**Background**
Heavy workshops move dies, castings and steel bundles between halls where crane tracks end and rails in the floor would block other traffic. They need a battery-powered heavy load transfer cart that runs on the bare floor. A crane loads it, and one operator walks beside it with a radio handset or a pendant. The buyer is a handling-equipment firm that builds to order and must keep carts running for years with parts its customers can get locally.

**Goals**
- Carry 20 t at 25 m/min, climb a 3% ramp laden, and hold there without power.
- Turn on the spot within an 8 m circle.
- Travel two hours laden on a level floor per charge.
- Stop by itself for a person in its path.
- Allow battery changes and fuse access with a load on the deck.

**Constraints**
- Existing load cradles measure 4000 x 2200 mm. The flat deck must match them, 600 mm above the floor, level with the work platforms.
- Loads are centred within 50 mm. Short ones may bear on only the middle metre of the deck's length, across its full width.
- One wheel may meet floor 25 mm above the plane of the others. Floor clearance is at least 50 mm.
- Empty mass is at most 5.5 t. The cart is lifted empty by crane with vertical slings, but nothing may project from its sides in use.
- Supply is 48 V and traction power 9 kW, as in the firm's other carts, to share chargers and spares.
- Pallet trucks on site are 520 mm across the forks.
- Indoor use, 0 to 40 °C, with dust and wet floors. Stop functions to ISO 13849-1, level d.
- 60 carts a year, at a factory cost of about €30,000.
- The maker has a general fabrication and machine shop with sheet, plate, welding, wood, plastics and paint departments, and regular suppliers of castings, forgings, mouldings, gears and electrical gear.

---

I start with what stands on the floor. The payload is 20 t and I allow 4.9 t for the cart, so the wheels carry 24.9 t x 9.81 = 244 kN. On a 3% ramp the slope takes 7.3 kN and rolling, at an assumed 2%, another 4.9 kN: 12.2 kN of pull at 0.42 m/s.

**Standing on three points**

Four wheels on a stiff frame are the simplest layout. But with one wheel 25 mm high, such a frame can end up on two diagonal wheels at 122 kN each. A polyurethane press-on tyre of 400 x 200 mm is rated at 8 t, or 78.5 kN. Springs would cure that, but the deck would then sink under load and miss the platforms. So two wheels are fixed to the frame, and the other two corners hang on a beam that rocks on a central pin. It swings 1.2° each way. Over 1400 mm between the corners that allows a 29 mm difference in height.

The price is that the rocker resists no sideways tilt, so the fixed wheels take all of an off-centre load. The fixed axle lies 1200 mm from the deck's middle and the rocker 1514 mm. With the load 50 mm off both ways, and the cart's own weight taken at the middle, the worst fixed wheel carries 70 + 196 x 50/1650 = 76 kN. That is within the tyre's rating, but with little to spare.

The deck height sets the wheel size. Steering gear must fit between tyre and deck, and with 400 mm wheels the rocker's plate lies 21 mm under the deck, and under 4 mm at full swing. A 450 mm wheel would lift it by 25 mm into the deck.

**Turning 25 tonnes on the spot**

Four driven and steered wheels would also travel sideways. Nobody asks for that, and two more gearmotors work against the €30,000. I drive the two fixed wheels separately and turn the cart by running them against each other.

Can the other corners be free casters? Turning a loaded one at rest takes about 1.5 kN m. With 100 mm of trail that means 15 kN sideways at each pivot, and two of them, 2.71 m from the drive axle, need 81 kN m of yaw. The drives give 31 kN m at their peak. So the casters are power-steered, without trail, by bought self-locking worm slew drives, whose motors give 2100 N m at the pivot.

A single 200 mm tyre under the pivot would need about 0.8 x 56 kN x 50 mm = 2.2 kN m, which is too much. Twin 110 mm tyres, one each side of the post, roll round the pivot and scrub only over their own width: 0.8 x 56 x 27.5 mm = 1.2 kN m. With rolling and the patch's length I estimate 1.5, and 2.0 on a very rough floor. A spin needs the casters at 75.5°. At 7.4° a second the operator waits some ten seconds first.

Each drive wheel has a 4.5 kW, 48 V motor giving 28.6 N m at 1500 rpm. A 74.9:1 bevel-helical reducer at 90% efficiency makes that 1900 N m at 20 rpm, or 25 m/min. The ramp needs 12.2 kN x 0.2 m / 2 = 1220 N m. Peak torque is 3800 N m, and the reducer is rated at 2700, or 4000 briefly. The spring-applied brakes give 45 N m each at the motors. Holding on the ramp takes about 20 N m in all, so one brake is enough. In an emergency stop a brake of 60 N m could put up to 60 x 74.9 / 0.9 = 4990 N m on the reducer's output, less the share that slows the rotor. That may pass the 4000, and a broken reducer no longer holds the cart. With 45 N m it is at most 45 x 74.9 / 0.9 = 3745 N m. That is only 6% under the limit, so a brake's highest torque is to be measured, and the stop, which is a little longer than with 60 N m, is to be tested.

An overhung wheel would put 76 kN x 165 mm = 12.5 kN m into its axle. I put a spherical roller bearing on each side instead, which halves that to 6.3 kN m, or 73 MPa from the wheel load in the 100 mm keyed section. The reducer sits on the axle's 60 mm stub and a torque arm with a rubber bush holds it, so reducer and motor need no aligning to the frame. At peak torque the stub's keyed section sees 96 MPa in shear, and the arm's reaction of 12.1 kN, 245 mm from the stub's root, adds 140 MPa of bending there, or about 270 with the notch at the root. The axle turns under that load, so its fatigue life has still to be worked out. Axles and rocker pin are 42CrMo4. The wheel cores are cast steel, and the bearing blocks and caster posts are ductile iron. All three are sand cast, since 60 carts a year pay for patterns but not for dies.

**A frame from stock sections**

Two S355 box girders, 305 x 203 x 12.7 mm, run between cross beams of the same depth. All 20 t at the deck's middle gives 131 kN m over the wheelbase, 66 kN m a girder, or about 67 MPa. Sawn box and channel need only saw cuts, a few holes and fillet welds. Girders built up from plate would add long seams and straightening, which the cost aim rules out.

The deck is 12.7 mm plate in three panels, butt welded. A short load presses with 196 kN / 2.2 m² = 89 kPa. Over the widest bay under it, 507 mm, that gives roughly 0.5 x 0.089 x 507² / 12.7² = 71 MPa. Plate of twice the thickness would add 877 kg and break the mass limit.

The bearing seats are tapped in the welded frame, and a shim picked for each block takes up their remaining error.

For lifting, four links hang behind the skirts and swing out through slots, until their eyes stand 72 mm beyond the deck's edge. Fixed eyes there would project in use.

**Everything under a closed deck**

A hatch would be blocked by the load, so battery and switchgear sit in side bays between the axles. Lithium cells would be lighter, but the mass limit doesn't need them and the price argues against them. I use 24 sealed lead-acid cells of 2 V and 400 Ah, in two trays of twelve. Behind a screwed cover, a pallet truck enters between two rails 543 mm apart and lifts the tray 12 mm to clear the sill's ends.

The left cabinet holds isolator, fuses, contactor and motor controllers. The right one holds the controls. Both have gasketed lids and a door to the side. Battery leads are 70 mm². Cables leave through keyed plugs, pass under the girders and lie on a pan along the middle. The steering motors stay with the rocker, so no cable passes through a swivel, and only the steering lead crosses the rocker's joint, in a free bow.

A laser scanner looks out under each end. Scanners, four stop buttons, and the handset's or pendant's stop act on a two-channel safety relay, which drops the contactor, the brakes and the drives' enable inputs.

The frame's beams are joined upside down on a level bed, and the deck is welded on last. Drive units and rocker are built on the bench and fitted to the frame, then it is turned over for the pan, cabinets, harness, batteries and, last, the buffers. A drive unit comes out downward after four block bolts and the torque arm's bolt, once its cables are off.

**Against the brief**

The model below still lacks three things that I call for here: caster axles that rock in their posts, scanners for the sides, and motors to IP54. Its release waits for all three.

- Payload 20 t: not shown yet. The worst wheel carries 76 kN on the level, only 3% under its rating, with the cart's mass and balance estimated, so each wheel's load is to be weighed. On the ramp, a load centred 1.5 m above the floor makes that 78, of 78.5 rated. One drive wheel 25 mm high puts 79 on the other, and peak torque adds some 9 for a moment. Both exceed the rating and stay open: the tyre's maker must allow them at 25 m/min, or the drive tyres must be wider. The frame's welds and the twist in its cross beams need working out, and a proof load is still to be run.
- Deck 4000 x 2200 at 600 mm: met, less a few millimetres as the tyres flatten under load. Buffers add 62 mm at each end, and with the links stowed only a plugged-in pendant's cable passes the sides.
- Short loads: met by estimate, at 71 MPa in the deck. Over the battery openings only a 27 mm strip of skirt stiffens the deck's edge. With that edge taken as free, the 670 mm between the bay's walls gives 0.5 x 0.089 x 670² / 12.7² = 124 MPa, still within S235, but small feet there need packing.
- 25 m/min, ramp and holding: met, with 1900 N m against 1220, and one brake enough.
- 48 V and 9 kW: met, with 24 cells of 2 V and two motors of 4.5 kW. Whether the firm's chargers suit sealed cells must be asked.
- Turning circle: met, 6.9 m over the buffers. The spin takes an estimated 11.6 kN m of 15.7 rated, to be tested laden. Steering on very rough floors has little margin, at 2.0 kN m of 2.1 rated, and is to be measured there.
- Uneven floor: met between the corners, missed between twin tyres. The rocker follows 29 mm, but twin tyres share a rigid axle, so a small bump can put a caster's whole 56 kN on one tyre rated at 39 kN. Each caster's axle must therefore be free to rock in its post, so that both tyres bear. A step of 25 mm between tyres 196 mm apart tilts the axle by 7°, which would drive them into the post and its flange, and the deck leaves no height for a taller post: the tyres must be somewhat smaller and farther apart, which has to be worked out and will add cost.
- Clearance: met, as it is measured on a flat floor: 60 mm at the skirts, less a few millimetres as the tyres flatten. A sharp crest at the top of the ramp takes 2714 x 0.03 / 4 = 20 of that, and the 40 left there still carries the skirts over it.
- Two hours on the level: about 60 A, or 120 Ah of 400, so met by estimate and to be tested. At full drive power, 220 A, a charge lasts 1.8 hours at best.
- Mass: met by estimate, at 4.9 t of 5.5, to be weighed.
- Service under load: met for the battery and the cabinets' fuses, through the sides. The fuse in each tray is reached only with the tray drawn out. A pallet truck 520 mm wide has 12 mm to spare on each side. It must lift the tray by more than 8 mm but less than 15, or the tray's eyes meet the top of the opening. Forks that lower to 85 mm have at most 5 mm under the tray, to be tested with a load on the deck.
- Lifting: met in the links themselves. If two of the four carry all 48 kN, each bends under 24 kN x 0.87 x 92 mm = 1.9 kN m, or 64 MPa in S355. Their pins, lugs and welds aren't worked out yet, and the whole is to be proof tested.
- Stopping for people: to be tested in straight travel, with a scanner at each end. Missed in turns, as nothing watches the sides. Scanners for both sides must be added, set in so that they don't project and live only in turns, or the operator walking alongside would stop the cart; the safety relay needs more inputs for them, as all are taken. Their places and fields have to be worked out, since the skirts between the axles hang down to 60 mm and would block a scanner that looks out at 155 mm, as those at the ends do. The spin must be slowed to suit their fields, since at full wheel speed the far end sweeps round at 0.42 x 3.4 / 0.825 = 1.7 m/s. Level d is to be validated.
- Dust, wet and 0 to 40 °C: seals and gaskets provided, to be tested. The motors' IP44 stops splashes but not dust, so they must be ordered to IP54, and the heat in the closed power cabinet at 40 °C must be calculated.
- Local parts for years: bearings, seals and screws are standard sizes. For tyres, motors, controllers and slew drives, the suppliers have yet to confirm it.
- Cost: not costed, which must be done against the €30,000 before release. Two driven wheels, stock sections, lead-acid cells and bought drives serve it.

design.py (build123d, millimetres) builds the pieces and their assembly, and ends with product, the parts list, where each made piece names the folder of its shop programs. Its other words: bodies: what moves as one, the first standing still; joins: how the copies of a body hold; joints: a tree, each at 0 in the pose drawn; holds_by: the pair that keeps a setting, or hand, or load; stops: copies that meet at the end of a range; couples: gears, screws, belts and cables; rolls: how it runs on the floor; cables: drawn only; order: each copy with the way it comes from, and how far; show: about six seconds of the product at work; along: threaded on before the wire is fixed; carries: the load of its use; yearly: how many are made in a year; spec: the ratings, loads, sizes and flows of such a product; drives: what moves each axis; tools: tool points with their payload. Part 1 of 4:

FILE: design.py
"""Trackless transfer cart: 20 t, 48 V, two driven wheels, and two power-steered twin casters on a rocking beam, under a welded deck."""

import math

from build123d import *


# ---------------------------------------------------------------- stock
T1_5, T2_7, T3, T5, T6, T10, T13, T16, T19, T25, T32 = 1.52, 2.66, 3.04, 4.76, 6.35, 9.53, 12.7, 15.88, 19.05, 25.4, 31.75
COARSE = {4: 0.7, 5: 0.8, 6: 1, 8: 1.25, 10: 1.5, 12: 1.75, 16: 2, 20: 2.5}  # pitch
CORE = {4: 3.3, 5: 4.2, 6: 5, 8: 6.8, 10: 8.5, 12: 10.2, 16: 14, 20: 17.5}  # tap drill
CLINCH = {4: (7.9, 5.4), 5: (8.7, 6.4)}  # self-clinching nuts: body, and the shank and its hole
SINK_D = 11.2  # head of ISO 10642 M5
CLEAR = {4: 4.5, 5: 5.5, 6: 6.6, 8: 9, 10: 11, 12: 13.5, 16: 17.5, 20: 22}  # clearance hole
SIDES = (-1, 1)  # left, right

# ---------------------------------------------------------------- deck and ends
LENGTH, WIDTH, HEIGHT = 4000, 2200, 600
PANELS = 3  # the deck is butt welded from panels that fit the cutting table, and ground flush
LIP, SIDE_LIP = 3, 5  # the deck stands over the end plates, and over the skirts
UNDER = HEIGHT - T13
END_IN, SKIRT_IN = LENGTH / 2 - LIP - T10, WIDTH / 2 - SIDE_LIP - T6  # inner faces
CORNER_Z, WAIST_Z, CORNER_W, SLOPE_W = 280, 305, 225, 85  # lower edge of an end plate
BUFFER_X, BUFFER_Z, BUFFER_D, BUFFER_L, BUFFER_STUD = 1013, 395, 90, 65, 30
PAD_W, PAD_H = 110, 160

# ---------------------------------------------------------------- axes
WHEEL_D, WHEEL_W, CORE_D, BAND_T = 400, 200, 305, 10  # press-on tyres: polyurethane on a steel band
AXLE_Z, TYRE_LEAD = WHEEL_D / 2, 11  # the core's relieved end leads the tyre on
TRACK, CASTER_TRACK = 1650, 1400
DRIVE_Y = -1200

# ---------------------------------------------------------------- rocker: it carries both casters, so that the cart stands on three points
ROCKER_Z, ROCK = 205, 1.2  # its pin, and its swing each way: one caster may stand 29 above the other
ROCKER_L, ROCKER_IN, ROCKER_PLAY = 1660, 230, 1.5  # its plate; the webs' inner faces and the end play, each side of the pivots
ROCKER_BUSH, BUSH_FLANGE_D, BUSH_FLANGE_T = (85, 70.15, 25), 105, 7.5  # flanged bush 70 x 85: outside, bore, length of the seat
PIVOT_IN, PIVOT_W, PIVOT_BOSS, PIVOT_TOP, PIVOT_HOLE = ROCKER_IN + T25 + BUSH_FLANGE_T + ROCKER_PLAY, 200, 70, 470, 70.2  # the lugs on the frame
PIVOT_OUT = PIVOT_IN + T32
WEB_KEEL, WEB_KNEE, WEB_NOSE = 95, (430, 420), (860, 920)  # a web's lower outline, and where its nose starts and ends
KEEPER_FLAT, KEEPER_SLOT, KEEPER_L, KEEPER_W, KEEPER_SCREWS = 28, 10, 88, 44, ((51, -25), (51, 25))  # from the pin's axis
PIVOT_TOOLING, WEB_TOOLING = ((-60, 110), (60, 200)), ((-110, 110), (110, 110))  # hold the plates while they are bored, from the pin's axis
ROCKER_TOOLING = [(a * 520, b * 190) for a in SIDES for b in SIDES]

# ---------------------------------------------------------------- frame
BOX_H, GIRDER_W, BEAM_W, BOX_WALL, BOX_R = 304.8, 203.2, 152.4, 12.7, 19
CHANNEL_H, CHANNEL_W, CHANNEL_WALL = 254, 76.2, 9.525
BOX_Z, CHANNEL_Z = UNDER - BOX_H, UNDER - CHANNEL_H  # undersides
GIRDER_X, WHEEL_BOX = 480, 700  # a wheel box's clear length
CASTER_Y = END_IN - T25 - BEAM_W - PIVOT_OUT  # the last beam backs the buffer pads: a wheelbase of 2714
BEAM_Y = (*[DRIVE_Y + e * (WHEEL_BOX + BEAM_W) / 2 for e in SIDES], *[CASTER_Y + e * (PIVOT_OUT + BEAM_W / 2) for e in SIDES])
CHEEK_X, CHEEK_Z = 945, 302  # the caster cheeks and the outer end brackets
CHEEK_LAND, CHEEK_RAMP, CHEEK_RISE, CHEEK_R = 8, 50, 30, 100  # a caster cheek's lower edge is arched over the tyres, and runs out softly into its welds
GIRDER_L, GIRDER_Y = BEAM_Y[2] - BEAM_Y[1] - BEAM_W, (BEAM_Y[1] + BEAM_Y[2]) / 2
OVERHANG = END_IN + BEAM_Y[0] - BEAM_W / 2
MEMBER_L = 2 * GIRDER_X - GIRDER_W
MEMBER_FIRST, MEMBER_PITCH = -330, 350
MEMBER_Y = [MEMBER_FIRST + k * MEMBER_PITCH for k in range(4)]
BAY_X, BAY_PITCH, BAY_MID, BELLY_Z = GIRDER_X + GIRDER_W / 2, 680, 220, 60  # side bays
BAY_DEPTH, BAY_CLEAR = SKIRT_IN - BAY_X, BAY_PITCH - T10
CABINET_Y, BATTERY_Y = BAY_MID - BAY_PITCH / 2, BAY_MID + BAY_PITCH / 2
LUG_Y, LUG_Z, LUG_GAP, LUG_PIN_D = (-1830, 1700), 390, 28, 23.812  # each lifting link hangs between two lugs
LINK_PIVOT, LINK_REACH, LINK_W, LINK_SWING, LINK_STOP, EYE_D = (1025, 445), 170, 84, 120, 78, 40  # swung out, its eye stands 72 beyond the deck's edge
LINK_SLOT_W, LINK_SLOT_TOP = 30, 545  # in the skirt
VENT_D = 10
RAIL_W, RAIL_H, RAIL_L, RAIL_HOLE, RAIL_GAUGE = 63.5, 50.8, 440, 165, 290  # a pallet truck, 520 over its forks, passes between two rails
CLIP_REACH, STOP_LANE, ROCKER_LANE, HORN_X = 18, 1040, 320, 90
BEAM_TAPS = (HORN_X, *[CLIP_REACH + x for x in (-STOP_LANE, -ROCKER_LANE, 0, ROCKER_LANE, STOP_LANE)])
SCANNER_Y, SCANNER_SCREWS, HANGER_W, HANGER_L, HANGER_H = (-1550, 1900), ((20, 42), (-20, -42)), 110, 140, 60  # they scan 155 above the floor
PAN_W, PAN_FROM, PAN_TO, PAN_Z, PAN_LIP, POST_X = 720, -400, 1100, 216, 25, 130

# ---------------------------------------------------------------- drive unit; u runs outward from the wheel's middle
HUB_D, RIM_BORE, WEB_T, CAST_DRAFT, CAST_R = 170, 261, 40, 3, 14
WHEEL_BORE, COLLAR_D, JOURNAL_D, LAND_D, STUB_D = 100, 110, 90, 80, 60
SPHERICAL_D, SPHERICAL_W = 160, 40  # bearing 22218
BLOCK_U, FLOAT, NUT_W = 165, 2, 16  # the outer bearing floats by FLOAT each way
STUB_U, STUB_L, AXLE_END = -240, 192, 207
STUB_R, STUB_RING_L = 4, 10  # the stub's root radius lies under a chamfered ring: Kt 1.9, 145 MPa at rated torque and 270 at peak
KEY_L = 160
WHEEL_KEY, STUB_KEY = (28, 16, 10), (18, 11, 7)  # DIN 6885: width, height, depth in the shaft
STUB_KEY_U = STUB_U - STUB_L / 2
BLOCK_W, BLOCK_R, BLOCK_H, FOOT_L, FOOT_T, FOOT_BOLT, FOOT_STEP = 90, 110, 115, 330, 36, 140, 22
BLOCK_DRAFT, SPOT_D, SPOT_DEPTH, FOOT_FIT = 1.5, 40, 2, 324
AXLE_SEAL_D, CAP_SEAL_D, RELIEF_D = 130, 100, 146
SEAL_LIP, SEAL_LIP_GAP, VALVE_AT = 4, 3, (-62, 0)  # each seal stops on a lip; spent grease leaves by a valve low in the cap
CAP_D, CAP_T, CAP_PCD = 212, 12, 188
CAP_SCREWS = [(a * CAP_PCD / 8 ** 0.5, b * CAP_PCD / 8 ** 0.5) for a in SIDES for b in SIDES]
FOOT_Z = AXLE_Z + BLOCK_H
SEAT_W, SEAT_Z, SHEAR_L, SHEAR_W, SHEAR_PLAY = 110, FOOT_Z + T3, 76, 38.1, 1  # a shim lies between foot and seat
REDUCER_W, REDUCER_BOSS, REDUCER_NOSE, MOTOR_DROP = 240, 105, 335, 35  # size 87 bevel-helical unit
REDUCER_X = TRACK / 2 + STUB_U - REDUCER_W / 2
STAGES = ((17, 85, 1.5), (13, 43, 4), (17, 77, 3))  # pinion, wheel, module, from the motor on
PITCH_R = [(m * a / 2, m * b / 2) for a, b, m in STAGES]
LAY_Z = sum(PITCH_R[0]) - MOTOR_DROP
LAY_Y = math.sqrt(sum(PITCH_R[2]) ** 2 - LAY_Z ** 2)
ARM_PCD, ARM_EYE, BUSH_D, BUSH_L, CLEVIS_HOLE = 180, (-250, 190), 60, 41, 20.5
BUSH_FIT = BUSH_D - 0.08  # grips the bush's steel shell
ARM_BOLTS = [(a * ARM_PCD / 8 ** 0.5, b * ARM_PCD / 8 ** 0.5) for a in SIDES for b in SIDES]
ARM_TOOLING = [(k * ARM_EYE[0], k * ARM_EYE[1]) for k in (0.5, 0.8)]  # holds it while the eye is bored
ARM_X = REDUCER_X - REDUCER_BOSS - T19 / 2
MOTOR_D, MOTOR_L, MOTOR_FLANGE, MOTOR_FLANGE_T, MOTOR_SPIGOT, MOTOR_SHAFT = 194, 335, 200, 16, 130, 28
MOTOR_BOLTS = [(a * 83, b * 83) for a in SIDES for b in SIDES]
MOTOR_ENTRIES, MOTOR_ENTRY_Z = (115, 139, 165, 188, 208), 245  # terminal box, from the motor's axis

# ---------------------------------------------------------------- caster: twin wheels on a post, straight under a worm slew drive
PIN_D = 70  # rocker pin and wheel axle
TWIN_W, TWIN_U = 110, 98  # twin wheels roll round the pivot: steering one caster at rest under 20 t takes 1.5 kN m at friction 0.8, and 2.0 at 1.1
TAPER_D, TAPER_W, CUP_W = 110, 25, 19  # bearing 32014
CUP_FIT = TAPER_D - 0.05  # P6
CUP_SEAT, SPACER_D, SMALL_NUT_W = 16, 90, 12
POST_TOP, POST_FLANGE_D, POST_FLANGE_T, POST_SPIGOT, POST_SPOT_D = 242, 310, 27, 4, 33  # above the axle
POST_ROOT, POST_BOSS, POST_DRAFT, POST_R = (36, 125), 75, 1.5, 10  # half its thickness and half its width under the flange
POST_FACE, POST_FACE_D, POST_BORE = 27, 100, 75
POST_BOLTS = [(a * 135 * math.cos(math.radians(turn)), b * 135 * math.sin(math.radians(turn))) for turn in (15, 45) for a in SIDES for b in SIDES]
SLEW_H, SLEW_D, SLEW_RACE_D, SLEW_FOOT, SLEW_PILOT_D, SLEW_SEAT_D, SLEW_SEAT = 94, 344, 220, 72, 100, 230, 1.5
SLEW_SCREWS = [(87.5 * math.cos((k + 0.5) * math.pi / 4), 87.5 * math.sin((k + 0.5) * math.pi / 4)) for k in range(8)]
WORM_Y, WORM_Z, STEER_PLUGS, STEER_PLUG_Z = 175, -48, (380, 420), -118  # the worm's axis and the motor's two plugs, from the mounting face
SLEW_Z, STEER = AXLE_Z + POST_TOP + SLEW_H, 90
ROCKER_TOP = SLEW_Z - SLEW_SEAT + T32

# ---------------------------------------------------------------- battery; a tray's x runs along the cart, its y inward
CELL_L, CELL_W, CELL_H, CELL_POST_H = 198, 101, 400, 15  # DIN size, sealed: it needs no water
CELL_PITCH, ROW_PITCH, CELLS_IN_ROW = CELL_W + 1, CELL_L + 2, 6
CELL_POST = (ROW_PITCH - CELL_PITCH) / 2
TRAY_Z, TRAY_W, TRAY_IN, TRAY_H, TRAY_LIP, TRAY_R = 90, 636, 402, 380, 55, 6.35
TRAY_X = BAY_X + 2 + T6 + TRAY_IN / 2
TRAY_EYES, TRAY_EYE_Z, TRAY_EYE_D = (-CELL_PITCH, CELL_PITCH), 424, 28  # crane eyes, above the cells and between their posts
PACKING_T = 7  # keeps the cells from working on their links
TRAY_RAIL_X = 860
PLUG_Z, PLUG_L, PLUG_W, PLUG_T, PLUG_POLES, PLUG_SCREWS = 244, 108, 70, 33.5, 35, (-20, 20)  # 450 A battery connector
LEAD_X = TRAY_X + TRAY_IN / 2 + T6 + PLUG_T / 2
GROMMET_D, GROMMET_X = 92, LEAD_X + 10  # the plug is pushed back through it before the tray is drawn
BAR_W, LUG_PALM, LUG_RISE, LUG_L = 30, 4, 22, 60
DOOR_W, TRAY_DOOR_W, DOOR_TOP = 648, 664, 560  # openings in the skirt; the tray's is wider than its guides
SILL_Z, SILL_GAP, TRAY_LIFT = 98, 544, 12  # the sill is open for forks, and its ends keep the tray in until the forks lift it over them
COVER_W, COVER_Z, COVER_H, COVER_RIM_Z = 680, 61, 523, 573
COVER_SCREWS = [(-300, 79), (300, 79), *[(a, COVER_RIM_Z) for a in (-275, 0, 275)]]
COVER_PINS, COVER_PIN_D, COVER_PIN_L = [(a * 310, COVER_RIM_Z) for a in SIDES], 8, 40  # it hangs on these while its screws are out
COVER_GRIPS, GRIP_SLOT = [(a * 220, 400) for a in SIDES], (110, 32)
VENT_SLOT, GAS_VENTS = (110, 10), [(x, COVER_RIM_Z) for x in (-200, -75, 75, 200)]  # 259 cm2 of outlet high in each bay; twelve sealed cells on charge need 148

# ---------------------------------------------------------------- cabinets; x along the panel, y in from it, z up from the floor
CABINET_X, CABINET_Z, CABINET_W, CABINET_D, CABINET_H, CABINET_R = 1040, 137, 624, 420, 360, 3.04
LID_PLAY, LID_H, LID_SEAL, LID_SCREW_X, LID_SCREW_Z = 0.3, 26, 3.8, 220, CABINET_H - 12
WINDOW_AT, WINDOW_W, WINDOW_H, DOOR_LAP = (50, 138), 450, 200, 26  # fuses, drives and board are reached here, with the cabinet in place
STANDOFF_D, STANDOFF_L, DOOR_GASKET_T = 7.1, 8, 7  # the door stops on its standoffs, with the foam squeezed by 29%
DOOR_SCREWS = [(a * (WINDOW_W / 2 + DOOR_LAP - 7), b * (WINDOW_H / 2 + DOOR_LAP - 7)) for a in (-1, 0, 1) for b in SIDES]
CHASSIS_W, CHASSIS_D, CHASSIS_Z = 610, 400, T3 + T13
CHASSIS_SCREWS = [(x, y) for x in (-100, 100) for y in (25, 395)]
RAIL_SCREWS = [(a * RAIL_GAUGE, CABINET_D / 2 + b * RAIL_HOLE) for a in SIDES for b in SIDES]
POST_H, FOOT_H = 70, 8  # power terminals and feet of the switchgear
OUTLET_Z = CHASSIS_Z + POST_H + LUG_RISE
OUTLETS = {17: (25, 33), 12: (20, 26), 8: (16, 21)}  # bulkhead sockets in the back wall, by cable: thread, across flats
OUTLET_THREAD, OUTLET_HEX, OUTLET_NOSE, OUTLET_PLUG = 11, 6, 14, 45
CONTROLLER_X, CONTROLLER_Y, PLUS_Y, MINUS_Y = (-20, 170), 215, 185, 240  # right and left motor
CONTROLLER_LEADS, CONTROLLER_REAR, CONTROLLER_LOGIC = ((-58, 8), (-20, 12), (20, 12), (58, 8)), 75, -75  # x and cable
CONTROLLER_FEET = [(a * 79, b * 104.5) for a in SIDES for b in SIDES]
FUSE_AT, SHUNT_AT, FUSE_POLES, FUSE_FEET = (-95, 60), (-127, MINUS_Y + 42.5), 85, ((-68, 0), (68, 0))  # the main fuse lies right behind the door
SWITCH_POLES, SWITCH_FEET = 50, ((0, -42), (0, 42))
ISOLATOR_AT, CONTACTOR_AT, SWITCH_DEPTH = (-240, FUSE_AT[1]), (-165, PLUS_Y - SWITCH_POLES / 2), 62
ISOLATOR_SHAFT_Z, CAM_D, CAM_L, SHAFT_SQUARE, SHAFT_ENTRY = 40, 20, 26, 8, 20
HANDLE_T, HANDLE_HUB_D, HANDLE_SCREWS = 8, 16, ((-25, -25), (25, 25))  # the screws stand outside the grip's sweep
STRIP_L, STRIP_H, STRIP_WAYS, STRIP_PITCH, STRIP_FEET = 160, 22, 12, 13, ((-86, 0), (86, 0))
POWER_STRIP, PRECHARGE_AT, PRECHARGE_H, PRECHARGE_FEET = (190, 72), (-230, 255), 36, ((-40, 0), (40, 0))
CHARGE_FUSE, CONTROL_FUSE, STEER_FUSE = (40, 74), (40, 26), (190, 26)
HOLDER_H, HOLDER_POLES, HOLDER_FEET = 28, 30, ((-32, 0), (32, 0))
CONTROL_STRIPS = ((205, 340), (-130, 340), (-150, 90), (150, 90))
DIN_Y, DIN_L, DIN_SCREWS = 215, 400, ((-190, 0), (190, 0))  # rail EN 60715, 35 x 7.5
DIN_X = -90
MODULES = {"Receiver": (-225, 70, 90, 60), "PLC": (-125, 110, 100, 75), "Converter": (-40, 40, 125, 113), "Breaker": (5, 27, 85, 72),
           "Safety relay": (58, 67.5, 100, 115)}  # x, width, length, height
BOARD_AT, BOARD_L, BOARD_W, BOARD_T, BOARD_LIFT = (185, 215), 130, 90, 1.6, 8
BOARD_HOLES = [(a * (BOARD_L / 2 - 6), b * (BOARD_W / 2 - 6)) for a in (-1, 0, 1) for b in SIDES]
BOARD_TERMINALS = {"supply": (-40, 37), "run": (-18, 37), "contactor": (18, 37), "release": (-40, -37), "left brake": (-18, -37), "right brake": (18, -37)}
DEVICE_HOLE, DEVICE_TAIL, DEVICE_Z, SOCKET_D = 22.5, 40, 303, 40
CONTROL_PANEL = {"Antenna": -270, "Gauge": -210, "Key switch": -150, "Green lamp": -100, "Red lamp": -50, "Mode switch": 0, "Speed knob": 50, "Brake switch": 100,
                 "Reset button": 150, "Pendant socket": 200, "Stop button": 265}
POWER_STOP_X, CHARGE_X = 240, -40
LINK_OUTLET, STEER_OUTLET = -215, 264
POWER_OUTLETS = [(LINK_OUTLET, 12), (ISOLATOR_AT[0] - SWITCH_POLES / 2, 17), (SHUNT_AT[0], 17), (STEER_OUTLET, 17)] + [(x + a, d) for x in CONTROLLER_X for a, d in CONTROLLER_LEADS]
CONTROL_OUTLETS = [(284, 8), (254, 8), (224, 8), (190, 12), (-85, 8), (-115, 8), (-145, 8), (-175, 8)]
STATION_Y, STATION_Z, STATION_W, STATION_H, STATION_DEPTH, STATION_PITCH = 1430, 470, 180, 110, 50, 70  # stop and flasher

LOW = (Align.CENTER, Align.CENTER, Align.MIN)
HIGH = (Align.CENTER, Align.CENTER, Align.MAX)
UPWARD = (Align.CENTER, Align.MIN)


# ================================================================ sketches and cutters
def broken(corners):
    """An outline's points; a corner's third number is its chamfer."""
    points = []
    for before, corner, after in zip(corners[-1:] + corners[:-1], corners, corners[1:] + corners[:1]):
        here = Vector(corner[:2])
        ends = [here + (Vector(p[:2]) - here).normalized() * corner[2] for p in (before, after)] if len(corner) > 2 else [here]
        points += [(p.X, p.Y) for p in ends]
    return points


def outline(corners, plane=Plane.XY):
    """A face through these corners; a corner's third number is its radius."""
    with BuildSketch(plane) as sketch:
        Polygon(*[c[:2] for c in corners], align=None)
        for x, y, radius in (c for c in corners if len(c) > 2):
            fillet(sketch.vertices().sort_by_distance((x, y, 0))[0], radius)
    face = sketch.sketch.face()
    return face if face.normal_at().dot(plane.z_dir) > 0 else -face


def half_section(corners):
    """The (r, z) section of a turned piece, with its chamfers."""
    return outline(broken(corners), Plane.XZ)


def folded(width, height, t, radius, plane):
    """The section of a folded U, its underside on the plane's x axis."""
    with BuildSketch(plane) as sketch:
        RectangleRounded(width, 2 * height, radius + t, align=UPWARD)
        with Locations((0, t)):
            RectangleRounded(width - 2 * t, 2 * height, radius, align=UPWARD, mode=Mode.SUBTRACT)
        Rectangle(width, height, align=UPWARD, mode=Mode.INTERSECT)
    return sketch.sketch


def drilled_depth(d, thread):
    """How deep a blind tapped hole is drilled, to its full diameter."""
    return thread + 3 * COARSE[d]


def tapped_hole(d, thread):
    """A blind tapped hole that runs down from z = 0, with the drill's point."""
    r, deep = CORE[d] / 2, drilled_depth(d, thread)
    with BuildPart() as hole:
        revolve(half_section([(0, 0), (d / 2, 0), (d / 2, -thread), (r, -thread), (r, -deep), (0, -deep - 0.6 * r)]), Axis.Z)
    return hole.part


def around(centre, offsets, turned=False):
    return [(centre[0] + (b if turned else a), centre[1] + (a if turned else b)) for a, b in offsets]


def poles(centre, apart, turned=False):
    return around(centre, ((-apart / 2, 0), (apart / 2, 0)), turned)


# ================================================================ frame; upright plates are drawn with y as the height above the floor
def make_deck_panel():
    with BuildPart() as panel:
        with BuildSketch():
            Rectangle(WIDTH, LENGTH / PANELS)
        extrude(amount=T13)
    return panel.part


def make_end_plate():
    half = WIDTH / 2 - LIP
    right = [(half - CORNER_W - SLOPE_W, WAIST_Z, 60), (half - CORNER_W, CORNER_Z, 60), (half, CORNER_Z), (half, UNDER)]
    with BuildPart() as plate:
        extrude(outline(right + [(-c[0], *c[1:]) for c in right[::-1]]), T10)
        with Locations(*[(s * BUFFER_X, BUFFER_Z) for s in SIDES]):
            Hole(CLEAR[12] / 2)
    return plate.part


def make_buffer_pad():
    with BuildPart() as pad:
        with BuildSketch():
            RectangleRounded(PAD_W, PAD_H, 15)
        extrude(amount=T25)
        Hole(12 / 2)  # M12
    return pad.part


def box_section(width):
    with BuildSketch() as section:
        RectangleRounded(BOX_H, width, BOX_R)
        RectangleRounded(BOX_H - 2 * BOX_WALL, width - 2 * BOX_WALL, BOX_R - BOX_WALL, mode=Mode.SUBTRACT)
    return section.sketch


def channel_section():
    with BuildSketch() as section:
        Rectangle(CHANNEL_H, CHANNEL_W, align=UPWARD)
        with Locations((0, CHANNEL_WALL)):
            Rectangle(CHANNEL_H - 2 * CHANNEL_WALL, CHANNEL_W, align=UPWARD, mode=Mode.SUBTRACT)
    return section.sketch


def underside(depth, spots):
    """Places (y, z) on the lower face of a beam, whose x points up."""
    return [Plane((-depth / 2, y, z), z_dir=(-1, 0, 0)).location for y, z in spots]


GIRDER_VENTS = [(0, s * (GIRDER_L / 2 - 100)) for s in SIDES]
MEMBER_TAPS = [(CHANNEL_W / 2, s * POST_X) for s in SIDES]


def make_girder():
    with BuildPart() as girder:
        extrude(box_section(GIRDER_W), GIRDER_L / 2, both=True)
        with Locations(*underside(BOX_H, GIRDER_VENTS)):
            Hole(VENT_D / 2, 2 * BOX_WALL)
    return girder.part


def make_cross_beam():
    with BuildPart() as beam:
        extrude(box_section(BEAM_W), SKIRT_IN, both=True)
        with Locations(*underside(BOX_H, [(0, z) for z in BEAM_TAPS])):
            Hole(6 / 2, 2 * BOX_WALL)  # M6 for cable clips and the horn; the free ones vent the beam
    return beam.part


def channel(length):
    with BuildPart() as beam:
        extrude(channel_section(), length / 2, both=True)
    return beam.part


def make_cross_member():
    with BuildPart() as member:
        add(channel(MEMBER_L))
        with Locations(*underside(CHANNEL_H, MEMBER_TAPS)):
            Hole(8 / 2, 2 * CHANNEL_WALL)  # M8
    return member.part


def make_stringer():
    return channel(WHEEL_BOX)


def make_short_stringer():
    return channel(OVERHANG)


BRACKET_RISE = 20


def make_end_bracket():
    with BuildPart() as bracket:
        extrude(outline([(0, WAIST_Z + BRACKET_RISE), (OVERHANG, WAIST_Z), (OVERHANG, UNDER), (0, UNDER)]), T19)
    return bracket.part


def make_drive_cheek():
    with BuildPart() as cheek:
        with BuildSketch():
            Rectangle(WHEEL_BOX, UNDER - SEAT_Z - T32, align=UPWARD)
        extrude(amount=T19)
    return cheek.part


def make_axle_seat():
    with BuildPart() as seat:
        with BuildSketch():
            Rectangle(SEAT_W, WHEEL_BOX)
        extrude(amount=T32)
        with Locations(*poles((0, 0), 2 * FOOT_BOLT, True)):
            Hole(20 / 2)  # M20
    return seat.part


def make_shear_block():
    with BuildPart() as block:
        with BuildSketch(Plane.YZ):
            Rectangle(SHEAR_W, T19, align=UPWARD)
        extrude(amount=SHEAR_L / 2, both=True)
    return block.part


def make_torque_lug():
    reach = WHEEL_BOX / 2 + ARM_EYE[0]
    with BuildPart() as lug:
        extrude(outline([(-reach, -75), (40, -35, 30), (40, 35, 30), (-reach, 75)]), T16)
        Hole(CLEVIS_HOLE / 2)
    return lug.part


def make_caster_cheek():
    """Ties the two cross beams together, beyond the rocker's end."""
    toe = PIVOT_OUT - CHEEK_LAND
    half = [(toe - CHEEK_RAMP, CHEEK_Z + CHEEK_RISE, CHEEK_R), (toe, CHEEK_Z), (PIVOT_OUT, CHEEK_Z), (PIVOT_OUT, UNDER)]
    with BuildPart() as cheek:
        extrude(outline(half + [(-c[0], *c[1:]) for c in half[::-1]]), T19)
    return cheek.part


def make_pivot_lug():
    """Drawn about the rocker's pin. Both lugs are welded on with a mandrel through them."""
    half, top = PIVOT_W / 2, PIVOT_TOP - ROCKER_Z
    with BuildPart() as lug:
        extrude(outline([(-half, -PIVOT_BOSS, 50), (half, -PIVOT_BOSS, 50), (half, top, 20), (-half, top, 20)]), T32)
        Hole(PIVOT_HOLE / 2)
        with Locations(*KEEPER_SCREWS):
            Hole(12 / 2)  # M12
        with Locations(*PIVOT_TOOLING):
            Hole(CLEAR[6] / 2)
    return lug.part


LINK_ARM = Pos(*LINK_PIVOT) * Rot(0, 0, LINK_SWING - 90)  # the link swung out, x toward its eye
LUG_PINS = [LINK_PIVOT, tuple((LINK_ARM * Pos(LINK_STOP, (LINK_W + LUG_PIN_D) / 2)).position)[:2]]  # pivot, and the stop that takes the sling's pull
LUG_PIN_L, LINK_HOLE, LINK_BACK = LUG_GAP + 2 * (T13 + 8), 24.5, 10  # inward, the link swings until the frame stops it


def make_lifting_lug():
    root = CHEEK_X + T19 / 2
    with BuildPart() as lug:
        extrude(outline([(root, LUG_Z), (SKIRT_IN, LUG_Z), (SKIRT_IN, UNDER), (root, UNDER)]), T13)
        with Locations(*LUG_PINS):
            Hole(LUG_PIN_D / 2 + 0.15)
    return lug.part


def make_lug_pin():
    with BuildPart() as pin:
        Cylinder(LUG_PIN_D / 2, LUG_PIN_L)
    return pin.part


def make_lifting_link():
    """Hangs behind the skirt by its weight, and is swung out through it for a shackle."""
    with BuildPart() as link:
        with BuildSketch():
            SlotCenterPoint((0, -LINK_REACH / 2), (0, 0), LINK_W)
        extrude(amount=T25)
        Hole(LINK_HOLE / 2)
        with Locations((0, -LINK_REACH)):
            Hole(EYE_D / 2)
    return link.part


def make_bay_wall():
    with BuildPart() as wall:
        extrude(outline([(0, BELLY_Z + 5, 30), (BAY_DEPTH, BELLY_Z + 5), (BAY_DEPTH, UNDER), (0, UNDER)]), T10)
        with Locations((GROMMET_X - BAY_X, PLUG_Z)):
            Hole(GROMMET_D / 2)  # battery leads, and air
    return wall.part


RAIL_HOLES = [(BAY_CLEAR / 2 - RAIL_GAUGE, s * RAIL_HOLE) for s in SIDES]


def make_rail():
    with BuildPart() as rail:
        extrude(outline([(0, 0), (RAIL_W, 0), (RAIL_W, T6), (T6, T6), (T6, RAIL_H), (0, RAIL_H)]), RAIL_L / 2, both=True)
        with Locations(*[Plane((x, 0, z), z_dir=(0, -1, 0)).location for x, z in RAIL_HOLES]):
            Hole(CLEAR[10] / 2)
    return rail.part


SKIRT_TAPS = around((BATTERY_Y, 0), COVER_SCREWS)


def link_slot(x):
    """Open to a skirt's lower edge."""
    with BuildSketch() as slot:
        with Locations((x, LINK_SLOT_TOP)):
            RectangleRounded(LINK_SLOT_W, LINK_SLOT_TOP, 8, align=(Align.CENTER, Align.MAX))
    return slot.sketch


def make_skirt():
    """Drops between the wheels to guard cabinet and battery; x runs along the cart."""
    start = BEAM_Y[1]
    with BuildPart() as skirt:
        extrude(outline([(start, CORNER_Z), (BAY_MID - 940, CORNER_Z, 60), (BAY_MID - 740, BELLY_Z, 60), (BAY_MID + 740, BELLY_Z, 60), (BAY_MID + 940, CORNER_Z, 60),
                         (END_IN, CORNER_Z), (END_IN, UNDER), (start, UNDER)]), T6)
        with BuildSketch():
            with Locations((CABINET_Y, CABINET_Z - 8)):
                RectangleRounded(DOOR_W, CABINET_H + 20, 6, align=UPWARD)
            with Locations((BATTERY_Y, SILL_Z)):
                RectangleRounded(TRAY_DOOR_W, DOOR_TOP - SILL_Z, 4, align=UPWARD)
                Rectangle(SILL_GAP, 2 * SILL_Z)
            with Locations(*around((BATTERY_Y, 0), COVER_PINS)):
                Circle(COVER_PIN_D / 2 + 0.25)
            with Locations(*around((BATTERY_Y, 0), GAS_VENTS)):
                SlotOverall(*VENT_SLOT)
            add(link_slot(LUG_Y[1]))
            with Locations((STATION_Y, STATION_Z)):
                RectangleRounded(STATION_W - 25, STATION_H - 25, 20)
        extrude(amount=T6, mode=Mode.SUBTRACT)
        with Locations(*SKIRT_TAPS):
            Hole(5 / 2)  # M5
    return skirt.part


def make_drive_skirt():
    with BuildPart() as skirt:
        extrude(outline([(-END_IN, CORNER_Z), (BEAM_Y[1], CORNER_Z), (BEAM_Y[1], UNDER), (-END_IN, UNDER)]), T6)
        extrude(link_slot(LUG_Y[0]), T6, mode=Mode.SUBTRACT)
    return skirt.part


def make_scanner_hanger():
    with BuildPart() as hanger:
        extrude(folded(HANGER_W, HANGER_H, T5, TRAY_R, Plane.XZ), HANGER_L / 2, both=True)
        with Locations(*SCANNER_SCREWS):
            Hole(6 / 2)  # M6
    return hanger.part


def make_stop_bracket():
    with BuildPart() as bracket:
        extrude(folded(STATION_W, STATION_DEPTH, T3, CABINET_R, Plane.XZ), STATION_H / 2, both=True)
        with Locations(*poles((0, 0), STATION_PITCH)):
            Hole(DEVICE_HOLE / 2)
    return bracket.part


def make_buffer():
    """Cellular polyurethane on an M12 stud, with two shallow grooves."""
    r = BUFFER_D / 2
    grooves = [p for z in (20, 42) for p in ((r, z - 3), (r - 2, z - 1), (r - 2, z + 1), (r, z + 3))]
    with BuildPart() as buffer:
        revolve(outline([(0, -BUFFER_STUD), (6, -BUFFER_STUD), (6, 0), (r, 0), *grooves, (r, BUFFER_L, 4), (0, BUFFER_L)], Plane.XZ), Axis.Z)
    return buffer.part


# ================================================================ wheels
def web_corners(side, width):
    """The cast recess on one side of a wheel, from the rim to the hub."""
    lean = (width - WEB_T) / 2 * math.tan(math.radians(CAST_DRAFT))
    return [(RIM_BORE / 2, side * width / 2), (RIM_BORE / 2 - lean, side * WEB_T / 2, CAST_R), (HUB_D / 2 + lean, side * WEB_T / 2, CAST_R), (HUB_D / 2, side * width / 2)]


def tyre_seat(width):
    r, w = CORE_D / 2, width / 2
    return [(r, -w), (r, w - TYRE_LEAD - 2), (r - 0.5, w - TYRE_LEAD), (r - 0.5, w)]


def wheel_section(bore, width):
    """The core's section round a bore that is given from -z to +z."""
    return outline([*tyre_seat(width), *web_corners(1, width), *bore[::-1], *web_corners(-1, width)[::-1]], Plane.XZ)


def both_ends(half):
    return [(r, -z) for r, z in half[::-1]] + half


DRIVE_BORE = [(WHEEL_BORE / 2, WHEEL_W / 2 - 1), (WHEEL_BORE / 2 + 1, WHEEL_W / 2)]
CASTER_BORE = [(49, CUP_SEAT), (CUP_FIT / 2, CUP_SEAT), (CUP_FIT / 2, TWIN_W / 2 - 1), (CUP_FIT / 2 + 1, TWIN_W / 2)]


def keyway_top(d, key):
    """How far a hub's keyway reaches from the axis."""
    return d / 2 + key[1] - key[2] + 0.4


def make_drive_wheel():
    with BuildPart() as wheel:
        revolve(wheel_section(both_ends(DRIVE_BORE), WHEEL_W), Axis.Z)
        Box(keyway_top(WHEEL_BORE, WHEEL_KEY), WHEEL_KEY[0], WHEEL_W, align=(Align.MIN, Align.CENTER, Align.CENTER), mode=Mode.SUBTRACT)
    return wheel.part


def make_caster_wheel():
    with BuildPart() as wheel:
        revolve(wheel_section(both_ends(CASTER_BORE), TWIN_W), Axis.Z)
    return wheel.part


def make_tread(width):
    """Its steel band is stretched as it is pressed on, flush with the core."""
    # the band's bore of 304.8 is drawn half stretched
    bore, band, r, w = CORE_D / 2 - 0.048, CORE_D / 2 + BAND_T, WHEEL_D / 2, width / 2
    with BuildPart() as tread:
        revolve(outline([(bore + 1, -w), (band, -w), (r, 4 - w, 6), (r, w - 4, 6), (band, w), (bore + 1, w), (bore, w - 3), (bore, 3 - w)], Plane.XZ), Axis.Z)
    return tread.part


# ================================================================ drive unit
WHEEL_FIT, JOURNAL_FIT, STUB_FIT = WHEEL_BORE + 0.08, JOURNAL_D + 0.02, STUB_D - 0.02  # s6, m5 and g6
INNER_FACE, OUTER_FACE = -BLOCK_U - SPHERICAL_W / 2, BLOCK_U + FLOAT + SPHERICAL_W / 2  # where the lock nuts bear
COLLAR_U, AXLE_START, STUB_THREAD = INNER_FACE + SPHERICAL_W, STUB_U - STUB_L, 36
SLEEVE_L = OUTER_FACE - SPHERICAL_W - WHEEL_W / 2
RELIEF_W, RELIEF_DEPTH, CENTRE_DEPTH = 4, 1.6, 6  # thread relief for pitch 2, and the centre hole
AXLE_RELIEFS = (INNER_FACE - 2, OUTER_FACE - 2)  # their lower edges
STUB_ROOT = (STUB_FIT / 2, STUB_U + STUB_RING_L)
AXLE_INNER = [(STUB_FIT / 2, AXLE_START, 2), STUB_ROOT, (LAND_D / 2, STUB_ROOT[1], 1.5), (LAND_D / 2, INNER_FACE - 20), (JOURNAL_D / 2, INNER_FACE - 20, 1.5),
              (JOURNAL_D / 2, AXLE_RELIEFS[0]), (JOURNAL_FIT / 2, AXLE_RELIEFS[0] + RELIEF_W), (JOURNAL_FIT / 2, COLLAR_U), (COLLAR_D / 2, COLLAR_U, 1.5)]
AXLE_OUTER = [(COLLAR_D / 2, -WHEEL_W / 2, 1), (WHEEL_FIT / 2, -WHEEL_W / 2), (WHEEL_FIT / 2, WHEEL_W / 2 - 2, 1.5), (JOURNAL_FIT / 2, WHEEL_W / 2 - 2),
              (JOURNAL_FIT / 2, AXLE_RELIEFS[1]), (JOURNAL_D / 2, AXLE_RELIEFS[1] + RELIEF_W), (JOURNAL_D / 2, AXLE_END, 1.5)]
KEY_SEATS = ((0, WHEEL_BORE, WHEEL_KEY), (STUB_KEY_U, STUB_D, STUB_KEY))


def relief(d, z):
    return half_section([(d / 2 - RELIEF_DEPTH, z), (d / 2 + 1, z), (d / 2 + 1, z + RELIEF_W), (d / 2 - RELIEF_DEPTH, z + RELIEF_W)])


def centre_hole(z):
    return half_section([(0, z - math.copysign(CENTRE_DEPTH, z)), (CENTRE_DEPTH * math.tan(math.radians(30)), z), (0, z)])


def make_drive_axle():
    """Threads M90 x 2 for the lock nuts, and M20 in the stub that carries the reducer."""
    with BuildPart() as axle:
        corners = broken([(0, AXLE_START), *AXLE_INNER, *AXLE_OUTER, (0, AXLE_END)])
        revolve(outline([(*c, STUB_R) if c == STUB_ROOT else c for c in corners], Plane.XZ), Axis.Z)
        for z in AXLE_RELIEFS:
            revolve(relief(JOURNAL_D, z), Axis.Z, mode=Mode.SUBTRACT)
        revolve(centre_hole(AXLE_END), Axis.Z, mode=Mode.SUBTRACT)
        for u, d, (width, _, depth) in KEY_SEATS:
            with BuildSketch(Plane((d / 2 - depth, 0, u), x_dir=(0, 0, 1), z_dir=(1, 0, 0))):
                SlotOverall(KEY_L, width)
            extrude(amount=2 * depth, mode=Mode.SUBTRACT)
        with Locations(Location((0, 0, AXLE_START), (180, 0, 0))):
            add(tapped_hole(20, STUB_THREAD), mode=Mode.SUBTRACT)
    return axle.part


def ring_corners(outside, bore, length, edge=0.5):
    return [(bore / 2, 0, edge), (outside / 2, 0, edge), (outside / 2, length, edge), (bore / 2, length, edge)]


def ring(outside, bore, length, edge=0.5):
    with BuildPart() as piece:
        revolve(half_section(ring_corners(outside, bore, length, edge)), Axis.Z)
    return piece.part


SLEEVE = (COLLAR_D, JOURNAL_D + 0.1, SLEEVE_L, 1)


def make_axle_sleeve():
    return ring(*SLEEVE)


STUB_RING = [(STUB_D / 2 + 0.02, 0), (LAND_D / 2, 0, 0.5), (LAND_D / 2, STUB_RING_L, 0.5), (STUB_D / 2 + 0.02, STUB_RING_L, STUB_R + 0.5)]


def make_stub_ring():
    """Gives the reducer's hollow shaft a flat face over the stub's root radius."""
    with BuildPart() as stub_ring:
        revolve(half_section(STUB_RING), Axis.Z)
    return stub_ring.part


def make_block_shim():
    """Drawn at its middle size. Each is picked from sheet of 1.52 to 4.76, to bring the four welded seats level within 0.3."""
    with BuildPart() as shim:
        with BuildSketch():
            RectangleRounded(BLOCK_W, FOOT_FIT - 4, 5)
        extrude(amount=T3)
        with Locations(*poles((0, 0), 2 * FOOT_BOLT, True)):
            Hole(CLEAR[20] / 2)
    return shim.part


BLOCK_FIT = SPHERICAL_D + 0.04  # G7: the outer ring can slide
BLOCK_BORE = [(BLOCK_FIT / 2 + 1, BLOCK_W / 2), (BLOCK_FIT / 2, BLOCK_W / 2 - 1), (BLOCK_FIT / 2, -SPHERICAL_W / 2), (RELIEF_D / 2, -SPHERICAL_W / 2), (RELIEF_D / 2, -27),
              (AXLE_SEAL_D / 2, -27, 1), (AXLE_SEAL_D / 2, SEAL_LIP - BLOCK_W / 2), *[(COLLAR_D / 2 + SEAL_LIP_GAP, z - BLOCK_W / 2) for z in (SEAL_LIP, 0)]]
CAP_THREAD, NIPPLE_THREAD, NIPPLE_SPOT = 17, 12, 18


def block_outline(top):
    """The cast outline at the parting, with the foot toward +x."""
    ear, half = BLOCK_H - FOOT_T, FOOT_L / 2
    with BuildSketch() as sketch:
        add(outline([(ear, -half, 5), (top, -half), (top, half), (ear, half, 5)]))
        Circle(BLOCK_R)
        fillet(sketch.vertices().filter_by(lambda v: abs(math.hypot(v.X, v.Y) - BLOCK_R) < 0.01 and v.X > 0), 6)
    return sketch.sketch


def make_bearing_block():
    """Takes a bearing 22218 and a lip seal 110 x 130; +z points away from the wheel."""
    with BuildPart() as block:
        extrude(block_outline(BLOCK_H + 5), BLOCK_W / 2, both=True, taper=BLOCK_DRAFT)
        split(bisect_by=Plane.YZ.offset(BLOCK_H), keep=Keep.BOTTOM)
        with Locations(*[(BLOCK_H, s * (FOOT_FIT / 2 + 5), 0) for s in SIDES]):
            Box(2 * FOOT_STEP, 10, BLOCK_W, mode=Mode.SUBTRACT)  # fits between the shear blocks
        revolve(half_section([(0, BLOCK_W / 2), *BLOCK_BORE, (0, -BLOCK_W / 2)]), Axis.Z, mode=Mode.SUBTRACT)
        with Locations(*[Plane((BLOCK_H - FOOT_T, s * FOOT_BOLT, 0), z_dir=(-1, 0, 0)).location for s in SIDES]):
            CounterBoreHole(CLEAR[20] / 2, SPOT_D / 2, SPOT_DEPTH, FOOT_T)
        with Locations(Plane((-BLOCK_R, 0, 0), z_dir=(-1, 0, 0)).location):
            CounterBoreHole(CORE[8] / 2, NIPPLE_SPOT / 2, SPOT_DEPTH, BLOCK_R / 2)
            Hole(8 / 2, NIPPLE_THREAD)  # M8 grease nipple
        with Locations(*[(x, y, BLOCK_W / 2) for x, y in CAP_SCREWS]):
            add(tapped_hole(10, CAP_THREAD), mode=Mode.SUBTRACT)
    return block.part


LOCATING_SPIGOT = (BLOCK_W - SPHERICAL_W) / 2 - 0.1
FLOATING_SPIGOT = (BLOCK_W - SPHERICAL_W) / 2 - 2 * FLOAT


def cap_corners(spigot, bore):
    """A cap whose flange stands on z = 0."""
    fit, lip = SPHERICAL_D / 2 - 0.03, LAND_D / 2 + SEAL_LIP_GAP
    middle = [(lip, CAP_T), (lip, CAP_T - SEAL_LIP), (bore / 2, CAP_T - SEAL_LIP), (bore / 2, 0, 1)] if bore else [(0, CAP_T), (0, 0)]
    return [(RELIEF_D / 2, 0), (RELIEF_D / 2, -spigot, 0.5), (fit, -spigot, 1), (fit, 0), (CAP_D / 2, 0, 0.5), (CAP_D / 2, CAP_T, 1.5), *middle]


def cap(spigot, bore):
    with BuildPart() as piece:
        revolve(half_section(cap_corners(spigot, bore)), Axis.Z)
        with Locations(*CAP_SCREWS):
            Hole(CLEAR[10] / 2)
        with Locations(VALVE_AT):
            Hole(8 / 2)  # M8
    return piece.part


def make_seal_cap():
    return cap(LOCATING_SPIGOT, CAP_SEAL_D)


def make_blind_cap():
    return cap(FLOATING_SPIGOT, 0)


END_T, END_PILOT = 12, 8
END_WASHER = [(CLEAR[20] / 2, -END_PILOT), (STUB_D / 2 - 0.03, -END_PILOT, 1), (STUB_D / 2 - 0.03, 0), (LAND_D / 2, 0, 0.5), (LAND_D / 2, END_T, 1.5), (CLEAR[20] / 2, END_T)]


def make_end_washer():
    """Its pilot enters the reducer's hollow shaft."""
    with BuildPart() as washer:
        revolve(half_section(END_WASHER), Axis.Z)
    return washer.part


def make_torque_arm():
    hub, eye = 118, 50
    reach, turn = math.hypot(*ARM_EYE), math.degrees(math.atan2(ARM_EYE[1], ARM_EYE[0]))
    lean = math.acos((hub - eye) / reach)
    c, s = math.cos(lean), math.sin(lean)
    with BuildPart() as arm:
        with BuildSketch():
            Circle(hub)
            with Locations(ARM_EYE):
                Circle(eye)
            Polygon((hub * c, -hub * s), (reach + eye * c, -eye * s), (reach + eye * c, eye * s), (hub * c, hub * s), align=None, rotation=turn)
            Circle(55, mode=Mode.SUBTRACT)
        extrude(amount=T19)
        with Locations(*ARM_BOLTS):
            Hole(CLEAR[16] / 2)
        with Locations(*ARM_TOOLING):
            Hole(CLEAR[6] / 2)
        with Locations(ARM_EYE):
            Hole(BUSH_FIT / 2)
    return arm.part


# ================================================================ rocker and casters
PIN_FIT, ROCKER_BUSH_FIT = PIN_D - 0.03, ROCKER_BUSH[0] - 0.09  # cones and bushes slide on; the bush is pressed in
ROCKER_STOP_Z = UNDER - SHEAR_L
NOSE_Z = (ROCKER_STOP_Z - ROCKER_Z - WEB_NOSE[1] * math.sin(math.radians(ROCK))) / math.cos(math.radians(ROCK))  # above the pin: it meets the stop at the end of the swing
ROCKER_PIN = [(0, -PIVOT_OUT - KEEPER_SLOT - 12), (PIN_FIT / 2, -PIVOT_OUT - KEEPER_SLOT - 12, 1.5), (PIN_FIT / 2, PIVOT_OUT + 5, 2), (0, PIVOT_OUT + 5)]
SLEW_SEATS = poles((0, 0), CASTER_TRACK)
SLEW_TAPS = [p for seat in SLEW_SEATS for p in around(seat, SLEW_SCREWS)]
SLEW_PILOT_FIT = SLEW_PILOT_D - 0.1


def make_rocker_plate():
    """Drawn upside down, as the welded rocker lies while both seats are faced."""
    with BuildPart() as plate:
        with BuildSketch():
            Rectangle(ROCKER_L, 2 * ROCKER_IN)
            with Locations(*poles((0, 0), 520)):
                RectangleRounded(400, 320, 50, mode=Mode.SUBTRACT)
        extrude(amount=T32)
        with Locations(*[(x, y, T32) for x, y in SLEW_SEATS]):
            CounterBoreHole(SLEW_PILOT_D / 2, SLEW_SEAT_D / 2, SLEW_SEAT)
        with Locations(*SLEW_TAPS):
            Hole(16 / 2)  # M16
        with Locations(*ROCKER_TOOLING):
            Hole(CLEAR[6] / 2)
    return plate.part


def make_rocker_web():
    """Drawn about the pin. Both webs are welded on with a mandrel through them."""
    knee, top = WEB_KNEE[1] - ROCKER_Z, ROCKER_TOP - 12 - ROCKER_Z
    right = [(WEB_KNEE[0], knee, 150), (WEB_NOSE[1], knee, 20), (WEB_NOSE[1], NOSE_Z), (WEB_NOSE[0], NOSE_Z, 15), (WEB_NOSE[0], top, 15)]
    with BuildPart() as web:
        extrude(outline([(0, WEB_KEEL - ROCKER_Z, 85), *right, *[(-c[0], *c[1:]) for c in right[::-1]]]), T25)
        Hole(ROCKER_BUSH_FIT / 2)
        with Locations(*WEB_TOOLING):
            Hole(CLEAR[6] / 2)
    return web.part


def make_rocker_pin():
    with BuildPart() as pin:
        revolve(half_section(ROCKER_PIN), Axis.Z)
        for _, z in (ROCKER_PIN[0], ROCKER_PIN[-1]):
            revolve(centre_hole(z), Axis.Z, mode=Mode.SUBTRACT)
        with Locations((KEEPER_FLAT, 0, -PIVOT_OUT)):
            Box(PIN_D, PIN_D, KEEPER_SLOT, align=(Align.MIN, Align.CENTER, Align.MAX), mode=Mode.SUBTRACT)  # for the keeper
    return pin.part


def make_keeper_plate():
    with BuildPart() as keeper:
        with BuildSketch():
            with Locations((KEEPER_FLAT + 0.3, 0)):
                RectangleRounded(KEEPER_W, KEEPER_L, 5, align=(Align.MIN, Align.CENTER))
        extrude(amount=T10)
        with Locations(*KEEPER_SCREWS):
            Hole(CLEAR[12] / 2)
    return keeper.part


POST_UNDER, POST_SPIGOT_D = POST_TOP - POST_FLANGE_T, SLEW_RACE_D - 0.06


def post_casting(top):
    """The post and its flange, up to this height above the axle; x runs along the axle."""
    (thick, wide), under = POST_ROOT, POST_UNDER
    tip = thick - (under + POST_BOSS + 10) * math.tan(math.radians(POST_DRAFT))
    lean = math.atan2(under, wide) - math.acos(POST_BOSS / math.hypot(wide, under))
    tee = lambda right, plane: outline(right + [(-c[0], *c[1:]) for c in right[::-1]], plane)
    with BuildPart() as post:
        extrude(tee([(POST_BOSS * math.cos(lean), POST_BOSS * math.sin(lean)), (wide, under, POST_R), (wide + 15, under), (wide + 15, under + 5)], Plane.YZ), 2 * thick, both=True)
        with BuildSketch(Plane.YZ):
            Circle(POST_BOSS)
        extrude(amount=2 * thick, both=True)
        extrude(tee([(tip, -POST_BOSS - 10), (thick, under, POST_R), (thick + 15, under), (thick + 15, under + 5)], Plane.XZ), 2 * wide, both=True, mode=Mode.INTERSECT)
        with Locations((0, 0, under)):
            Cone(POST_FLANGE_D / 2, POST_FLANGE_D / 2 + (top - under) * math.tan(math.radians(POST_DRAFT)), top - under, align=LOW)
    return post.part

def make_caster_post():
    """Its spigot enters the slew drive's ring."""
    with BuildPart() as post:
        add(post_casting(POST_TOP))
        with Locations((0, 0, POST_TOP)):
            Cylinder(POST_SPIGOT_D / 2, POST_SPIGOT, align=LOW)
        with Locations(*[Plane((x, y, POST_UNDER), z_dir=(0, 0, -1)).location for x, y in POST_BOLTS]):
            CounterBoreHole(CLEAR[16] / 2, POST_SPOT_D / 2, SPOT_DEPTH, POST_FLANGE_T)
        with Locations(*[Plane((s * POST_FACE, 0, 0), z_dir=(s, 0, 0)).location for s in SIDES]):
            Cylinder(POST_FACE_D / 2, POST_FACE, align=LOW, mode=Mode.SUBTRACT)
            Hole(POST_BORE / 2, POST_FACE)
    return post.part


CONE_BACK = CUP_SEAT + TAPER_W
OUTER_SPACER = (SPACER_D, PIN_D + 0.1, TWIN_U - CONE_BACK - POST_FACE, 1)  # the seals run on these, and on the axle's collar
CASTER_NUT_U, POST_FIT = TWIN_U + CONE_BACK + OUTER_SPACER[2], POST_BORE + 0.08
CASTER_AXLE_END = CASTER_NUT_U + SMALL_NUT_W + 4
CASTER_AXLE = [(0, -CASTER_AXLE_END), (PIN_FIT / 2, -CASTER_AXLE_END, 1.5), (PIN_FIT / 2, 1 - POST_FACE), (POST_FIT / 2, 1 - POST_FACE, 1), (POST_FIT / 2, POST_FACE),
               (SPACER_D / 2, POST_FACE, 0.5), (SPACER_D / 2, TWIN_U - CONE_BACK, 1), (PIN_FIT / 2, TWIN_U - CONE_BACK), (PIN_FIT / 2, CASTER_AXLE_END, 1.5), (0, CASTER_AXLE_END)]
CASTER_RELIEFS = (-CASTER_NUT_U, CASTER_NUT_U - RELIEF_W)  # their lower edges


def make_caster_axle():
    """Pressed into the post up to its collar. Each wheel's bearings are set to 0.05 of end play by a nut of their own, M70 x 2."""
    with BuildPart() as axle:
        revolve(half_section(CASTER_AXLE), Axis.Z)
        for z in CASTER_RELIEFS:
            revolve(relief(PIN_D, z), Axis.Z, mode=Mode.SUBTRACT)
        for e in SIDES:
            revolve(centre_hole(e * CASTER_AXLE_END), Axis.Z, mode=Mode.SUBTRACT)
    return axle.part


def make_outer_spacer():
    return ring(*OUTER_SPACER)


# ================================================================ battery trays, cabinets and cable pan
TRAY_BOLTS = [(s * RAIL_GAUGE, TRAY_X - TRAY_RAIL_X - RAIL_HOLE) for s in SIDES]
TRAY_WALL_TAPS = [(x, PLUG_Z - TRAY_Z - T5) for x in PLUG_SCREWS]


def make_battery_tray():
    back = TRAY_IN / 2 + T6
    with BuildPart() as tray:
        extrude(folded(TRAY_W, TRAY_H, T5, TRAY_R, Plane.XZ.offset(-back)), 2 * back + TRAY_LIP)
        with Locations((0, -back - 8, 60)):
            Box(TRAY_W, TRAY_LIP, TRAY_H, align=(Align.CENTER, Align.MAX, Align.MIN), mode=Mode.SUBTRACT)  # the sides run low along the lip
        with GridLocations(2 * CELL_PITCH, ROW_PITCH, 3, 2):
            Hole(10)  # drains
        with Locations(*TRAY_BOLTS):
            Hole(CLEAR[12] / 2)  # M10, with room for the welded rails
    return tray.part


def make_tray_wall():
    half, high, ear = TRAY_W / 2 - T5, TRAY_H - T5, TRAY_EYE_D / 2 + 12
    ears = [c for x in TRAY_EYES[::-1] for c in ((x + ear, high, 10), (x + ear, TRAY_EYE_Z + ear, ear - 2), (x - ear, TRAY_EYE_Z + ear, ear - 2), (x - ear, high, 10))]
    with BuildPart() as wall:
        extrude(outline([(-half, 0, TRAY_R + 1), (half, 0, TRAY_R + 1), (half, high), *ears, (-half, high)]), T6)
        with Locations(*[(x, TRAY_EYE_Z) for x in TRAY_EYES]):
            Hole(TRAY_EYE_D / 2)
        with Locations(*TRAY_WALL_TAPS):
            Hole(6 / 2)  # M6
    return wall.part


PACKING_L, PACKING_H = TRAY_IN - 30, TRAY_H - 60


def make_cell_packing():
    with BuildPart() as packing:
        with BuildSketch():
            Rectangle(PACKING_L, PACKING_H)
        extrude(amount=PACKING_T)
    return packing.part


COVER_PIN_FIT = COVER_PIN_D - 0.03


def make_service_cover():
    """Flush with the deck's edge, screws and all."""
    with BuildPart() as cover:
        with BuildSketch():
            with Locations((0, COVER_Z)):
                RectangleRounded(COVER_W, COVER_H, 10, align=UPWARD)
            with Locations((0, 160), (0, 522)):
                with GridLocations(125, 18, 5, 4):
                    SlotOverall(*VENT_SLOT, mode=Mode.SUBTRACT)
            with Locations(*COVER_GRIPS):
                SlotOverall(*GRIP_SLOT, mode=Mode.SUBTRACT)
            with Locations(*GAS_VENTS):
                SlotOverall(*VENT_SLOT, mode=Mode.SUBTRACT)
        extrude(amount=T5)
        with Locations(*[(x, y, T5) for x, y in COVER_SCREWS]):
            CounterSinkHole(CLEAR[5] / 2, SINK_D / 2, counter_sink_angle=90)
        with Locations(*COVER_PINS):
            Hole(COVER_PIN_FIT / 2)
    return cover.part


def bar(holes):
    """A copper bar with M10 holes at these places along x."""
    with BuildPart() as link:
        with BuildSketch():
            with Locations(((holes[0] + holes[-1]) / 2, 0)):
                SlotOverall(holes[-1] - holes[0] + BAR_W, BAR_W)
        extrude(amount=T3)
        with Locations(*[(x, 0) for x in holes]):
            Hole(CLEAR[10] / 2)
    return link.part


(FUSE_IN, FUSE_OUT), (SHUNT_OUT, SHUNT_IN) = poles(FUSE_AT, FUSE_POLES), poles(SHUNT_AT, FUSE_POLES, True)
(ISOLATOR_IN, ISOLATOR_OUT), (CONTACTOR_IN, CONTACTOR_OUT) = poles(ISOLATOR_AT, SWITCH_POLES), poles(CONTACTOR_AT, SWITCH_POLES, True)


def make_isolator_bar():
    return bar((ISOLATOR_OUT[0], FUSE_IN[0]))


def make_fuse_bar():
    return bar((0, math.dist(FUSE_OUT, CONTACTOR_IN)))


def make_plus_bar():
    return bar((CONTACTOR_OUT[0], *CONTROLLER_X))


def make_minus_bar():
    return bar((SHUNT_AT[0], *CONTROLLER_X))


def on_panel(x, z, y=0):
    """A place on a cabinet's front wall, facing out."""
    return Plane((x, y, z), x_dir=(1, 0, 0), z_dir=(0, -1, 0)).location


def on_back(x, z, y=CABINET_D):
    return Plane((x, y, z), x_dir=(1, 0, 0), z_dir=(0, 1, 0)).location


HANDLE = on_panel(ISOLATOR_AT[0], CHASSIS_Z + ISOLATOR_SHAFT_Z)
